We want an eyelash curler in our own range: the plain unheated kind, worked by the thumb and forefinger of one hand at a bathroom mirror. It has to take the whole upper lash line in one go, up to 26 mm across, on lids that curve to a radius of roughly 15 to 20 mm. It should open at least 7 mm so lashes go in easily. A light squeeze of 5 N should put at least 15 N on the lashes. A strong hand will squeeze with 10 N, or force it open with 10 N, and neither may bend it.

It lives in a make-up bag, so keep it within 115 x 70 x 40 mm when shut and under 20 g. Finger openings, if there are any, need to be at least 13 x 20 mm, and whatever thumb and finger hold should still be 8 mm apart at full squeeze. It gets damp and it gets washed, and it mustn't rust. Nothing sharp may face the eye. The soft part wears, so the user must be able to change it without tools or glue.

Plan on 300,000 a year. We're a wire-goods shop with small presses. One limit to design around: when we flatten wires side by side, the die needs a gap of half a wire diameter between them.

# The design

**What the squeeze has to do**

The brief asks for 15 N on the lashes from 5 N at the fingers, so I need a force ratio of at least 3. It also asks for 7 mm of opening. Those two pull against each other, and they settle the mechanism.

A tweezer-like pinch is the simplest form, but its ratio is one or less. Plain scissors, with the soft pad on one blade, are next. Here the lashes sit about 37 mm beyond the pivot and the finger acts at 47 mm, so the ratio is only 1.3. Worse, a pad straight above the pivot swings across the opposite edge and not toward it.

So I separate the two jobs. One handle is a frame that carries a fixed curved plate at the top and two upright guide posts. The other is a lever with a short arm. The arm pushes a link, and the link pushes a pad carrier up the posts to the plate.

With an arm of 12.3 mm the ratio is 47 / 12.3 = 3.8, which gives 19 N at 5 N and 38 N at 10 N. A 16 mm arm would give 14.7 N and miss the target. A 10 mm arm, over the same swing, would open only about 6.4 mm. The arm goes from 5° above level when shut to 38° below when open, so its tip falls 12.3 x (sin 5° + sin 38°) = 8.6 mm.

I leave out a spring, which would take part of the squeeze. The hand opens the tool instead, so each handle ends in a closed loop that a finger can pull on.

**Two handles from wire**

In this shop a handle, its loop and the posts can all be one bent wire, with no joints between them. I take 2.2 mm stainless 304 for both. Each shank is two strands side by side, with a section modulus of 2 x 1.045 mm³. At 10 N the frame's shank just below the pivot sees 10 x 41 / 2.09, about 200 MPa, and the lever's is much the same. In the fork that leads up to the posts, 19 N acts about 15 mm from each strand's root, outward and toward the eye together. That gives 19 x 15 / 1.045, about 270 MPa, if the plate that ties the posts gives no help. In the lever's loop I estimate about 310 MPa, still to be tested. Annealed 304 yields near 230 MPa, so the wire must be drawn to about 600 MPa. Full spring temper would split when flattened. With 1.8 mm wire these stresses would be 1.8 times as high, and the loop would be close to yield.

A 2 mm pivot hole in a 2.2 mm wire would leave 0.1 mm a side. The frame's strands are therefore coined at the pivot into cheeks 4.4 mm wide and 0.9 mm thick, which keeps nearly the wire's own section. Between them is a 3 mm slot. The lever's two ends are flattened to 0.88 mm and stand 1.1 mm apart, because the die needs that half diameter. Together they measure 2.86 mm and run in the slot with 0.14 mm of end play. They are trimmed to one arm 3.8 mm wide. At the pivot hole the arm sees about 130 MPa at 10 N, and at its narrower shoulder about 160 MPa.

The lever's elbow of 48.5° brings its loop down within reach of the thumb, yet leaves it 15° short of the frame's shank, so that the loops are still apart when the lashes are gripped.

**A pivot that cannot be clamped tight**

A plain rivet would pull the cheeks onto the lever as its end is closed. Mine has a 1.9 mm shank with a shoulder that bears on the inside of the far cheek. Only a 1.2 mm tail passes through, and its hollow end is rolled over. The slot stays 3 mm whatever the closing force, as long as the shoulder holds. The rivet is cold-headed 304.

**Keeping the pad level and free**

The link is a V of 1.5 mm wire. Its bottom bend turns in the lever's 2.3 mm tip hole, and its legs meet the carrier 11.7 mm apart, on either side of the middle, which keeps the pad level from side to side. Each tip has an upset collar below the carrier's floor and a peened head above.

The arm's tip moves on an arc while the carrier moves straight, so link and carrier together rock about 5° over the stroke. Long sleeves on the posts would jam: with 0.3 mm of play, anything over about 3.3 mm binds at that angle. The carrier therefore has thin ears, 0.6 mm thick, with 2.5 mm holes on the 2.2 mm posts.

At 43° open the link's legs come to rest in the frame's fork, just as the ears reach the end of the straight posts. That saves a separate stop. With 10 N on the loop I estimate 300 MPa in the legs. Annealed 304 would bend there, so the link is quarter-hard 301, at about 515 MPa and still soft enough to upset.

**Plate, carrier and pad**

The lash curve has a radius of 17.1 mm, in the middle of the lids we must fit, and falls toward both posts. The posts stand 31.2 mm apart, which leaves 29 mm clear between them.

The plate is 0.8 mm stainless sheet, 6 mm high, with a rounded lower edge. Its top flares away from the lid. Riveting it to the posts would put heads on the eyelid side, so it is resistance-welded to a curved seat coined in each post. A ledge below the seat holds it meanwhile, and a groove outside takes the electrode.

The carrier is a trough pressed from 0.6 mm sheet. At 300,000 a year both sheet pieces justify press tools, which ask for one thickness throughout and inside bend radii of at least that thickness.

The pad is moulded silicone of about 55 Shore A. It is 0.1 mm wider than the trough, with small ribs hidden below the walls, so it grips without glue. It stands 2 mm above the walls, which keeps the plate off the metal.

Only the pad is sold as a spare. We buy in only wire, sheet and silicone.

**Order of assembly**

1. Pass the lever's arm between the cheeks, fit the rivet and roll its tail against a stop.
2. Thread the link through the lever as plain wire, then upset its collars.
3. Slide the carrier down the posts, peen the link's tips and proof-load their joints.
4. Stand the plate on its ledges and weld it.
5. True the posts until the carrier runs freely, then wash.
6. Press in the pad.

The pad goes in last because the weld is hot, and because the user must reach it the same way.

**Check against the brief**

- **Lash line, 26 mm:** met in width, 29 mm between the posts and about 27 mm of full-height pad.
- **Lid curve:** 17.1 mm lies within the range, but 13 mm from the middle the curve departs by about 1.5 mm from a 15 mm lid and 1.2 mm from a 20 mm one. Whether it still takes the whole lash line on both is to be tested, as is comfort.
- **Opening, 7 mm:** met. The ears travel 8.5 mm, but the rocking takes 0.7 mm back at the middle, which leaves about 7.8 mm.
- **15 N from 5 N:** not shown yet. The lever ratio gives 19 N with the finger pulling square to the lever, and about 18 N straight toward the thumb, which leaves under 3 N for friction at the posts, pivot and link. That friction must be worked out and measured before release; if it takes more, the arm must be shortened, but only to about 11.2 mm if it is still to open 7 mm; beyond that the lever's handle must be lengthened.
- **10 N shut and 10 N open:** the estimates are below yield, but this is to be tested. It depends on wire temper, which must be checked on delivery.
- **Size and mass:** met, 63 x 36 x 102 mm and 16 g.
- **Finger openings:** met. The smaller way is 15.2 mm in the frame and 16.8 mm in the lever; the longer way is 23 mm or more.
- **8 mm between the loops:** met, 13 mm at first contact and about 11 mm at full squeeze, less an estimated 1 mm of flex in the wires.
- **Rust:** all metal is stainless and polished; a damp test is still to be done.
- **Nothing sharp:** to be tested. The lash edge has 0.25 mm radii, but the trough's sheet edges rely on tumbling, so burrs must be checked on every batch.
- **Pad change:** met by design, with no tools or glue. The grip is to be tested.

**What I accept**

The pad runs straight near its ends while the plate stays on its arc, so the edge is 0.2 mm off the pad's centre there. With all the play to one side I estimate up to 0.45 mm. Each tool should be shut on thin paper to look for an unbroken line.

The lever wobbles sideways: 0.14 mm of end play across a 4.4 mm cheek becomes about 1.5 mm at the loop, and the strands flex on top of that. The open stop is wire on wire and feels springy.

The trough takes pads 30 mm across, so longer refills from elsewhere must be trimmed. One hazard I don't accept, and it stays open: a failed link joint could let a wire move toward the eye. Those joints must be proof-loaded in step 3, at a load still to be worked out from the 10 N squeeze and pull.

design.py (build123d, millimetres) builds the pieces and their assembly, and ends with product, the parts list, where each made piece names the folder of its shop programs. Its other words: bodies: what moves as one, the first standing still; joins: how the copies of a body hold; joints: a tree, each at 0 in the pose drawn; holds_by: the pair that keeps a setting, or hand, or load; stops: copies that meet at the end of a range; loops: pins that close a linkage; order: each copy with the way it comes from, and how far; show: about six seconds of the product at work; stands: false if it is held, hung or bolted down; set: formed after fitting; along: threaded on before the wire is fixed; in_place: wound, tied or threaded where it sits; yearly: how many are made in a year; spec: the ratings, loads, sizes and flows of such a product.

FILE: design.py
"""Eyelash curler: two wire scissor handles, a V link, a sliding pad carrier and a fixed upper plate."""
from math import acos, cos, radians, sin, tan

from build123d import *


WIRE = 2.2
PIVOT_HEIGHT, LEAN = 58.5, 3.5

# Frame: the pivot is its Y axis, and the guide posts run along Z
SHANK_ANGLE = 21.5
FRAME_STRAND, FRAME_NECK = 1.5, 1.4  # half the spacing of the strands, at the cheeks and at the loop
FRAME_LOOP = [(53.8, 0, 5), (60.3, 13, 8.5), (42.8, 20, 11.5), (29.3, 0, 6)]  # corners: along the shank, out from it, radius
CHEEK_T, CHEEK_W, CHEEK_END_W = 0.9, 4.4, 3.6
CHEEK_BELOW, CHEEK_ABOVE, CHEEK_RAMP = 4.4, 3.7, 1.2
FORK_AT, FORK_R = 5.1, 4.4
KNEE_Z, KNEE_R = 18, 7.5
POST_TOP, TIP_R = 39.7, 1
SEAT_Z = 33.4  # the ledge on each post, on which the plate stands while it is welded
MARK_W, MARK_L, MARK_DEPTH, MARK_DROP = 0.7, 5, 0.3, 0.4  # a groove coined in each post, which takes the welding electrode

# Lever: its arm runs along X from the pivot
ARM_ANGLE, ARM, ARM_TIP = 5, 12.3, 14.4
ARM_W, TAPER_BEHIND = 3.8, 1  # the trimmed arm narrows from here to its shoulder
SHOULDER_BEHIND, SHOULDER_W, NECK_T = 5.9, 3, 1.6
NOSE_TOP_R, NOSE_BOTTOM_R = 1.8, 1
LINK_HOLE = 2.3  # the bent link threads through it before its collars are upset
FLAT_T, FLAT_RAMP, FLAT_BEHIND = 0.4 * WIRE, 1.2 * WIRE, 4.4  # the flats as pressed, before they are trimmed
FLAT_GAP = WIRE / 2  # the flattening die needs this room between the two flats
ELBOW_AT, ELBOW_ANGLE, ELBOW_R, ELBOW_HALF = 10.4, 48.5, 4.5, 1.5  # two bends, this far from the corner, spread the strands to the flats
STRAND_PLAY = 0.02  # behind the elbow the strands bear on each other, and so hold the flats apart
LEVER_LOOP = [(47, 0, 8), (48, 14, 8.5), (30, 23, 9.5), (23, 0, 6.5)]
SWING, SQUEEZE = 43, 3.5  # the lever's turn to the open stop, and past the pad's first touch

# Shouldered, semi-tubular pivot rivet
RIVET_HEAD, RIVET_DOME = 2.5, 0.9
RIVET_D, TAIL_D, TAIL_BORE, TAIL_DEPTH = 1.9, 1.2, 0.7, 0.3
CLINCH_D, CLINCH_H = 1.8, 0.25  # the tail's rolled rim
RIVET_PLAY, PIVOT_PLAY, END_PLAY = 0.1, 0.1, 0.14

# Jaws: arcs about an upright axis, which fall from the middle toward both posts
JAW_X, JAW_R, JAW_TILT = 18.9, 17.1, 23
POST_R, POST_ANGLE = 18, 60
CARRIER_Z, CARRIER_W, CARRIER_H = 32.6, 4.3, 2.6
CARRIER_T, PLATE_T = 0.6, 0.8
EAR_H, EAR_RISE, EAR_BLEND, WALL_END, WALL_SLOPE = 1.1, 0.2, 1, 2.6, 35
EAR_HOLE = 2.5
PAD_H, PAD_CROWN, PAD_SHORT = 4, 1.4, 3
PAD_GRIP, RELIEF_D, RELIEF_H = 0.1, 2.4, 0.7  # the pad's oversize, and its reliefs over the link's heads
RIB_R, RIB_OUT, RIB_TOP, RIB_PITCH = 0.6, 0.2, 1.9, 4.2  # ribs that grip the trough's walls
PLATE_H, PLATE_ANGLE = 6, 64
LASH_R, CORNER_R = 0.25, 0.8  # the lash edge, and the corners on the eye side
LIP_H, LIP_ANGLE, LIP_FADE = 1.6, 34, (44, 56)

# Link, from the middle of the lever's hole
LINK_WIRE = 1.5
LINK_HALF, LINK_R, LINK_DROP = 2.5, 2.5, 0.2  # the bottom bend inside the lever
LINK_KNEES = [(-3.5, 4.1, 13, 14), (-9.1, 5.3, 22.4, 7)]  # x, y, z, radius
LINK_ANGLE = 20
COLLAR_D, COLLAR_H, COLLAR_R = 2.2, 0.9, 0.3
TIP_HOLE, PEEN_H = 1.6, 0.4

SIDES = (1, -1)
ARM_T = 2 * FLAT_T + FLAT_GAP
ARM_STRAND, LEVER_STRAND = (WIRE + FLAT_GAP) / 2, (WIRE + STRAND_PLAY) / 2
SLOT = ARM_T + END_PLAY
CHEEK_OUT = SLOT / 2 + CHEEK_T
FALL = tan(radians(JAW_TILT))
ARC = radians(POST_ANGLE) - acos(JAW_R / POST_R)  # beyond this angle the trough runs straight to each post
TROUGH = JAW_R * ARC + (POST_R**2 - JAW_R**2) ** 0.5
POST_X, POST_Y = JAW_X - POST_R * cos(radians(POST_ANGLE)), POST_R * sin(radians(POST_ANGLE))
LINK_AT = Vector(ARM, 0, 0).rotate(Axis.Y, -ARM_ANGLE)
CARRIER_AT = Vector(JAW_X, 0, CARRIER_Z)
PAD_AT = CARRIER_AT + Vector(0, 0, CARRIER_T)
PLATE_AT = PAD_AT + Vector(0, 0, PAD_H)
SHANK = Plane((0, 0, 0), x_dir=Vector(0, 0, -1).rotate(Axis.Y, SHANK_ANGLE), z_dir=(0, -1, 0))


def bent_wire(corners, d):
    """A round wire through corners (point, bend radius)."""
    points = [point for point, _ in corners]
    with BuildPart() as wire:
        with BuildLine() as path:
            FilletPolyline(points, radius=[r for _, r in corners[1:-1]])
        with BuildSketch(Plane(points[0], z_dir=points[1] - points[0])):
            Circle(d / 2)
        sweep(path=path.wire())
    return wire.part


def finger_loop(rows, root, along, out, neck):
    """The corners of a loop, which crosses over from the far strand to the near one."""
    return [(root + along * s + out * o + Vector(0, neck * y, 0), r) for (s, o, r), y in zip(rows, (1, 0.2, -1, -1))]


def frame_corners():
    far, near = ([(Vector(POST_X, side * POST_Y, POST_TOP), 0), (Vector(POST_X, side * POST_Y, KNEE_Z), KNEE_R),
                  (Vector(0, side * FRAME_STRAND, 0) - SHANK.x_dir * FORK_AT, FORK_R)] for side in SIDES)
    return far + finger_loop(FRAME_LOOP, Vector(), SHANK.x_dir, SHANK.y_dir, FRAME_NECK) + near[::-1]


def lever_corners(tip):
    elbow, along = Vector(-ELBOW_AT, 0, 0), Vector(-1, 0, 0).rotate(Axis.Y, -ELBOW_ANGLE)
    far, near = ([(Vector(tip, side * ARM_STRAND, 0), 0), (elbow + Vector(ELBOW_HALF, side * ARM_STRAND, 0), ELBOW_R),
                  (elbow + along * ELBOW_HALF + Vector(0, side * LEVER_STRAND, 0), ELBOW_R)] for side in SIDES)
    return far + finger_loop(LEVER_LOOP, elbow, along, along.rotate(Axis.Y, 90), LEVER_STRAND) + near[::-1]


def arm_outline():
    """The lever's arm as it is trimmed, from its square shoulder to its rounded nose."""
    with BuildSketch() as outline:
        with BuildLine():
            taper = TangentArc((-TAPER_BEHIND, ARM_W / 2), (-SHOULDER_BEHIND, SHOULDER_W / 2), tangent=(-1, 0))
            Line(taper @ 0, (ARM_TIP, ARM_W / 2))
            mirror(about=Plane.XZ)
            for x, w in ((-SHOULDER_BEHIND, SHOULDER_W), (ARM_TIP, ARM_W)):
                Line((x, -w / 2), (x, w / 2))
        make_face()
        for k, r in ((-1, NOSE_TOP_R), (0, NOSE_BOTTOM_R)):
            fillet(outline.vertices().group_by(Axis.X)[-1].sort_by(Axis.Y)[k], r)
    return outline.face()


def link_corners(beyond):
    """The link's corners; its legs run this far beyond the underside of the carrier."""
    legs = []
    for side in SIDES:
        knees = [(Vector(x, side * y, z), r) for x, y, z, r in LINK_KNEES]
        seat = link_seat(side).origin + CARRIER_AT - LINK_AT
        legs.append([(Vector(0, side * LINK_HALF, -LINK_DROP), LINK_R), *knees, (seat + (seat - knees[-1][0]).normalized() * beyond, 0)])
    return legs[0][::-1] + legs[1]


def jaw_plane(angle):
    """An upright section through the jaws: x outward, y up."""
    out = Vector(-cos(angle), sin(angle), 0)
    return Plane(out * JAW_R - Vector(0, 0, FALL * JAW_R * (1 - cos(angle))), x_dir=out, z_dir=(out.Y, -out.X, 0))


def trough_plane(s):
    """The section at s along the trough from its middle. The floor levels out into the ears."""
    angle = max(-ARC, min(ARC, s / JAW_R))
    plane = jaw_plane(angle).offset(s - angle * JAW_R)
    x, y, _ = plane.origin
    blend = max(0, EAR_BLEND - FALL * (POST_X - JAW_X - x))
    return Plane((x, y, blend**2 / (2 * EAR_BLEND) - FALL * (x + JAW_R)), x_dir=plane.x_dir, z_dir=plane.z_dir)


def link_seat(side):
    """The underside of the carrier where a leg of the link meets it."""
    plane = jaw_plane(side * radians(LINK_ANGLE))
    return Plane(plane.origin, x_dir=plane.x_dir, z_dir=Vector(0, 0, 1) + plane.z_dir * side * FALL * sin(radians(LINK_ANGLE)))


def plate_face(angle):
    """Tangent to the plate's middle surface, half way up: y up, z outward."""
    plane = jaw_plane(radians(angle))
    return Plane(plane.origin + Vector(0, 0, PLATE_H / 2), x_dir=-plane.z_dir, z_dir=plane.x_dir)


def boat(section, reach):
    """A section run along the trough to this distance each way, with round ends."""
    with BuildPart() as body:
        loft([trough_plane(reach * k / 12) * section for k in range(-12, 13)])
        for side in SIDES:
            end = trough_plane(side * reach)
            revolve(end * section.split(Plane.YZ), Axis(end.origin, (0, 0, -side)), 180)
    return body.part


def hull(inset, top):
    """The carrier's shape, inset from its outside, up to top above its underside."""
    with BuildSketch() as section:
        with Locations((0, inset)):
            Rectangle(CARRIER_W - 2 * inset, top - inset, align=(Align.CENTER, Align.MIN))
        fillet(section.vertices().group_by(Axis.Y)[0], 2 * CARRIER_T - inset)
    return boat(section.face(), TROUGH)


def ear_notch(side, reach):
    """What is trimmed from the carrier's walls, down to a low rim round one ear."""
    end = trough_plane(side * TROUGH)
    with BuildPart() as notch:
        with BuildSketch(Plane(end.origin + Vector(0, 0, EAR_H), x_dir=end.z_dir * side, z_dir=end.x_dir * -side)):
            Polygon((-WALL_END, EAR_RISE), (0, 0), (reach, 0), (reach, CARRIER_H), (-WALL_END - CARRIER_H * tan(radians(WALL_SLOPE)), CARRIER_H), align=None)
        extrude(amount=reach, both=True)
    return notch.part


def plate_line(angle, off):
    """The plate's profile, off from its middle surface: foot, then root, middle and end of the lip, which runs out toward the posts."""
    share = max(0, min(1, (LIP_FADE[1] - abs(angle)) / (LIP_FADE[1] - LIP_FADE[0])))
    flare = radians(1 + (LIP_ANGLE - 1) * share**2 * (3 - 2 * share))
    r, root = LIP_H / sin(flare), PLATE_H - LIP_H
    return [(off, 0)] + [(r - (r - off) * cos(a), root + (r - off) * sin(a)) for a in (0, flare / 2, flare)]


def make_frame():
    corners = frame_corners()
    with BuildPart() as frame:
        # Cheeks: each strand is coined flat at the pivot
        with BuildSketch(SHANK.offset(SLOT / 2), SHANK.offset(-CHEEK_OUT)):
            with BuildLine():
                edge = ThreePointArc((-CHEEK_ABOVE, CHEEK_END_W / 2), (0, CHEEK_W / 2), (CHEEK_BELOW, CHEEK_END_W / 2))
                Line(edge @ 0, (-CHEEK_ABOVE, 0))
                Line(edge @ 1, (CHEEK_BELOW, 0))
                mirror(about=Plane.XZ)
            make_face()
        extrude(amount=CHEEK_T)
        # Ramps lead from each cheek to the round wire of the shank and of the fork
        feet = []
        for side, (top, knee, (fork, _), (loop, _)) in zip(SIDES, (corners[:4], corners[:-5:-1])):
            down, up = (loop - fork).normalized(), (knee[0] - fork).normalized()
            foot, root = fork + down * (FORK_AT + CHEEK_BELOW + CHEEK_RAMP), fork + up * CHEEK_RAMP
            for s, point, heading in ((CHEEK_BELOW, foot, down), (-CHEEK_ABOVE, root, -up)):
                with BuildSketch(Plane(SHANK.x_dir * s + Vector(0, side * (SLOT + CHEEK_T) / 2, 0), x_dir=SHANK.y_dir, z_dir=SHANK.x_dir)):
                    Rectangle(CHEEK_END_W, CHEEK_T)
                with BuildSketch(Plane(point, x_dir=SHANK.y_dir - heading * SHANK.y_dir.dot(heading), z_dir=heading)):
                    Circle(WIRE / 2)
                loft()
            add(bent_wire([top, knee, (root, 0)], WIRE))
            feet.append((foot, 0))
        add(bent_wire([feet[0], *corners[3:-3], feet[1]], WIRE))
        # The rivet's shank passes the near cheek, and its shoulder bears on the far one
        for toward, d in ((1, RIVET_D), (-1, TAIL_D)):
            with BuildSketch(Plane.XZ):
                Circle((d + RIVET_PLAY) / 2)
            extrude(amount=toward * 2 * CHEEK_OUT, mode=Mode.SUBTRACT)
        # Post tips: each is domed, and has a seat for the plate inside and the electrode's groove outside
        fillet(frame.edges().group_by(Axis.Z)[-1], TIP_R)
        with BuildSketch(Plane.XY.offset(SEAT_Z)):
            with Locations((JAW_X, 0)):
                Circle(JAW_R + PLATE_T / 2)
        extrude(amount=POST_TOP - SEAT_Z, mode=Mode.SUBTRACT)
        for side in SIDES:
            post = Plane(Pos(PLATE_AT) * plate_face(side * POST_ANGLE).location)
            with BuildSketch(post.offset(POST_R - JAW_R + WIRE / 2 - MARK_DEPTH)):
                with Locations((0, -MARK_DROP)):
                    SlotOverall(MARK_L, MARK_W, rotation=90)
            extrude(amount=WIRE, mode=Mode.SUBTRACT)
    return frame.part


def make_lever():
    with BuildPart() as lever:
        add(bent_wire(lever_corners(-FLAT_BEHIND - FLAT_RAMP), WIRE))
        # Each strand runs through a short neck to the shoulder of its flat
        for side in SIDES:
            with BuildSketch(Plane.YZ.offset(-FLAT_BEHIND - FLAT_RAMP)):
                with Locations((side * ARM_STRAND, 0)):
                    Circle(WIRE / 2)
            with BuildSketch(Plane.YZ.offset(-SHOULDER_BEHIND)):
                with Locations((side * (FLAT_GAP + NECK_T) / 2, 0)):
                    Rectangle(NECK_T, WIRE)
            loft()
        with BuildSketch(Plane.XZ.offset(FLAT_GAP / 2), Plane.XZ.offset(-ARM_T / 2)):
            add(arm_outline())
            Circle((RIVET_D + PIVOT_PLAY) / 2, mode=Mode.SUBTRACT)
            with Locations((ARM, 0)):
                Circle(LINK_HOLE / 2, mode=Mode.SUBTRACT)
        extrude(amount=FLAT_T)
    return lever.part


def make_link():
    # Each tip is upset: a flat-topped collar under the carrier's floor, and a head above it
    with BuildPart() as tip:
        with BuildSketch(Plane.XZ) as profile:
            Rectangle(COLLAR_D / 2, COLLAR_H, align=(Align.MIN, Align.MAX))
            fillet(profile.vertices().group_by(Axis.X)[-1].sort_by(Axis.Y)[0], COLLAR_R)
            Rectangle(TIP_HOLE / 2, CARRIER_T, align=Align.MIN)
            with Locations((0, CARRIER_T)):
                Rectangle(COLLAR_D / 2, PEEN_H, align=Align.MIN)
            fillet(profile.vertices().group_by(Axis.Y)[-1].sort_by(Axis.X)[-1], COLLAR_R)
        revolve()
    with BuildPart() as link:
        add(bent_wire(link_corners(-COLLAR_H / 2), LINK_WIRE))
        with Locations(*[Pos(CARRIER_AT - LINK_AT) * link_seat(side).location for side in SIDES]):
            add(tip.part)
    return link.part


def make_carrier():
    with BuildPart() as carrier:
        add(hull(0, CARRIER_H))
        add(hull(CARRIER_T, 2 * CARRIER_H), mode=Mode.SUBTRACT)
        for side in SIDES:
            add(ear_notch(side, CARRIER_W), mode=Mode.SUBTRACT)
            with Locations(trough_plane(side * TROUGH).origin):
                Cylinder(EAR_HOLE / 2, CARRIER_W, mode=Mode.SUBTRACT)
            with Locations(link_seat(side)):
                Cylinder(TIP_HOLE / 2, CARRIER_W, mode=Mode.SUBTRACT)
    return carrier.part


def make_pad():
    width = CARRIER_W - 2 * CARRIER_T + PAD_GRIP
    with BuildPart() as rib:
        with Locations((0, 0, RIB_TOP)):
            Cylinder(RIB_R, RIB_TOP - CARRIER_T, align=(Align.CENTER, Align.CENTER, Align.MAX))
        fillet(rib.edges().filter_by(GeomType.CIRCLE), 2 * RIB_OUT)
    with BuildSketch() as section:
        Rectangle(width, PAD_H, align=(Align.CENTER, Align.MIN))
        fillet(section.vertices().group_by(Axis.Y)[0], CARRIER_T)
        fillet(section.vertices().group_by(Axis.Y)[-1], PAD_CROWN)
    with BuildPart() as pad:
        add(boat(section.face(), TROUGH - PAD_SHORT))
        with Locations(*[trough_plane(k * RIB_PITCH).from_local_coords((side * (width / 2 + RIB_OUT - RIB_R), 0)) for k in range(-3, 4) for side in SIDES]):
            add(rib.part)
        with Locations(*[link_seat(side).origin for side in SIDES]):
            Cylinder(RELIEF_D / 2, 2 * RELIEF_H, mode=Mode.SUBTRACT)
    return pad.part


def make_plate():
    with BuildPart() as plate:
        for angle in range(-PLATE_ANGLE, PLATE_ANGLE + 1, 4):
            outer, inner = plate_line(angle, PLATE_T / 2), plate_line(angle, -PLATE_T / 2)
            with BuildSketch(jaw_plane(radians(angle))) as section:
                with BuildLine():
                    for line in (outer, inner):
                        Line(line[:2])
                        ThreePointArc(line[1:])
                    Bezier(inner[-1], (outer[-1][0], inner[-1][1]), outer[-1], weights=[1, 5, 1])
                    Line(outer[0], inner[0])
                make_face()
                fillet(section.vertices().group_by(Axis.Y)[0], LASH_R)
        loft()
        # Rounded corners at both ends
        slope = FALL * sin(radians(PLATE_ANGLE))
        for side in SIDES:
            with BuildSketch(plate_face(side * PLATE_ANGLE)) as corners:
                Polygon(*[(side * x, y * (PLATE_H + LASH_R / 2) / 2 + slope * x) for x, y in ((0, -1), (PLATE_H, -1), (PLATE_H, 1), (0, 1))][::side], align=None)
                fillet(corners.vertices(), CORNER_R)
                kept = corners.face()
                Rectangle(3 * CORNER_R, 2 * PLATE_H)
                add(kept, mode=Mode.SUBTRACT)
            extrude(amount=PLATE_T, both=True, mode=Mode.SUBTRACT)
    return plate.part


def make_rivet():
    grip, shoulder = 2 * CHEEK_OUT, CHEEK_T + SLOT
    with BuildPart() as rivet:
        with BuildSketch(Plane.XZ):
            with BuildLine():
                head = TangentArc((0, RIVET_DOME), (RIVET_HEAD / 2, 0), tangent=(1, 0))
                rim = SagittaArc((CLINCH_D / 2, -grip), (TAIL_BORE / 2, -grip), CLINCH_H)
                Polyline(head @ 1, (RIVET_D / 2, 0), (RIVET_D / 2, -shoulder), (TAIL_D / 2, -shoulder), (TAIL_D / 2, -grip), rim @ 0)
                Polyline(rim @ 1, (TAIL_BORE / 2, TAIL_DEPTH - grip), (0, TAIL_DEPTH - grip), head @ 0)
            make_face()
        revolve()
    return rivet.part


POSE = Pos(0, 0, PIVOT_HEIGHT) * Rot(0, -LEAN, 0)


def posed(point):
    return list((POSE * Pos(point)).position)


def way(angle):
    """The direction at this angle above the frame's X axis."""
    return list(Vector(1, 0, 0).rotate(Axis.Y, -angle - LEAN))


if __name__ == "__main__":
    assembly = Compound(children=[
        POSE * make_frame(),  # Frame-1
        POSE * Rot(0, -ARM_ANGLE, 0) * make_lever(),  # Lever-1
        POSE * Pos(0, -CHEEK_OUT, 0) * Rot(90, 0, 0) * make_rivet(),  # Pivot rivet-1
        POSE * Pos(LINK_AT) * make_link(),  # Link-1
        POSE * Pos(CARRIER_AT) * make_carrier(),  # Pad carrier-1
        POSE * Pos(PAD_AT) * make_pad(),  # Pad-1
        POSE * Pos(PLATE_AT) * make_plate(),  # Upper plate-1
    ])

PIVOT = posed(Vector())
EARS = posed(Vector(POST_X, 0, PAD_AT.Z + trough_plane(TROUGH).origin.Z - CARRIER_T / 2))
STAINLESS = {"material": "stainless steel 304", "finish": "polished stainless steel"}  # as wire it is drawn to about 600 MPa yield
product = {
    "name": "Eyelash curler",
    "yearly": 300000,
    "pieces": {
        "Frame": {"folder": "frame", **STAINLESS},
        "Lever": {"folder": "lever", **STAINLESS},
        "Pivot rivet": {"folder": "pivot_rivet", **STAINLESS, "set": True},
        "Link": {"folder": "link", **STAINLESS, "material": "stainless spring steel 301", "set": True},  # quarter-hard wire, soft enough to upset
        "Pad carrier": {"folder": "pad_carrier", **STAINLESS},
        "Upper plate": {"folder": "upper_plate", **STAINLESS},
        "Pad": {"folder": "pad", "material": "silicone", "finish": "#b3101a plastic"},  # glossy red silicone of 55 Shore A
    },
    "bodies": {"frame": ["Frame-1", "Pivot rivet-1", "Upper plate-1"], "lever": ["Lever-1"], "jaw": ["Link-1", "Pad carrier-1", "Pad-1"]},
    # The plate is resistance-welded to the seat of each post, between an electrode on the post and one on its hollow face
    "joins": [["Pivot rivet-1", "Frame-1", "stake"], ["Frame-1", "Upper plate-1", "weld"], ["Link-1", "Pad carrier-1", "stake"], ["Pad-1", "Pad carrier-1", "press"]],
    "joints": [
        {"name": "open", "type": "hinge", "on": "frame", "moves": "lever", "at": PIVOT, "axis": [0, 1, 0], "range": [-SQUEEZE, SWING], "holds_by": "hand"},
        {"name": "rock", "type": "hinge", "on": "lever", "moves": "jaw", "at": posed(LINK_AT), "axis": [0, 1, 0], "range": [-39, 4]},  # a curved wire in a roomy hole, which turns as far as the lever takes it
    ],
    "loops": [{"between": ["frame", "jaw"], "type": "slot", "at": EARS, "axis": [0, 1, 0], "along": way(90)}],
    # Open, the link's legs lie in the fork as the ears reach the end of the straight posts.
    # The shut stop is soft: the plate sinks 0.5 mm into the pad at the rated squeeze, and 0.75 mm at the end of the range
    "stops": [{"joint": "open", "at": SWING, "between": ["Link-1", "Frame-1"]}, {"joint": "open", "at": -SQUEEZE, "between": ["Pad-1", "Upper plate-1"]}],
    "order": [
        {"put": ["Frame-1"]},
        {"put": ["Lever-1"], "from": way(180 + ARM_ANGLE), "travel": 25},
        {"put": ["Pivot rivet-1"], "from": [0, -1, 0], "travel": 10},
        {"put": ["Link-1"], "in_place": "threaded"},  # as plain wire; its collars are upset next, and its tips are peened once the carrier sits on them
        {"put": ["Pad carrier-1"], "from": way(90), "travel": 15},
        {"put": ["Upper plate-1"], "from": way(90), "travel": 15},
        {"put": ["Pad-1"], "path": [way(90), [-15, 0, 0]]},  # pressed in last, and changed, from the convex side, for which the jaws are opened
    ],
    "show": [{"move": {"open": SWING}, "seconds": 1.5}, {"move": {"open": -SQUEEZE}, "seconds": 1.5}, {"move": {"open": SWING}, "seconds": 1.5}, {"move": {"open": 0}, "seconds": 1.5}],
    "stands": False,
    "spec": {"size": [63, 36, 102], "grams": 16, "use": "held, bathroom", "loads": [{"joint": "open", "newtons": 10}]},
}
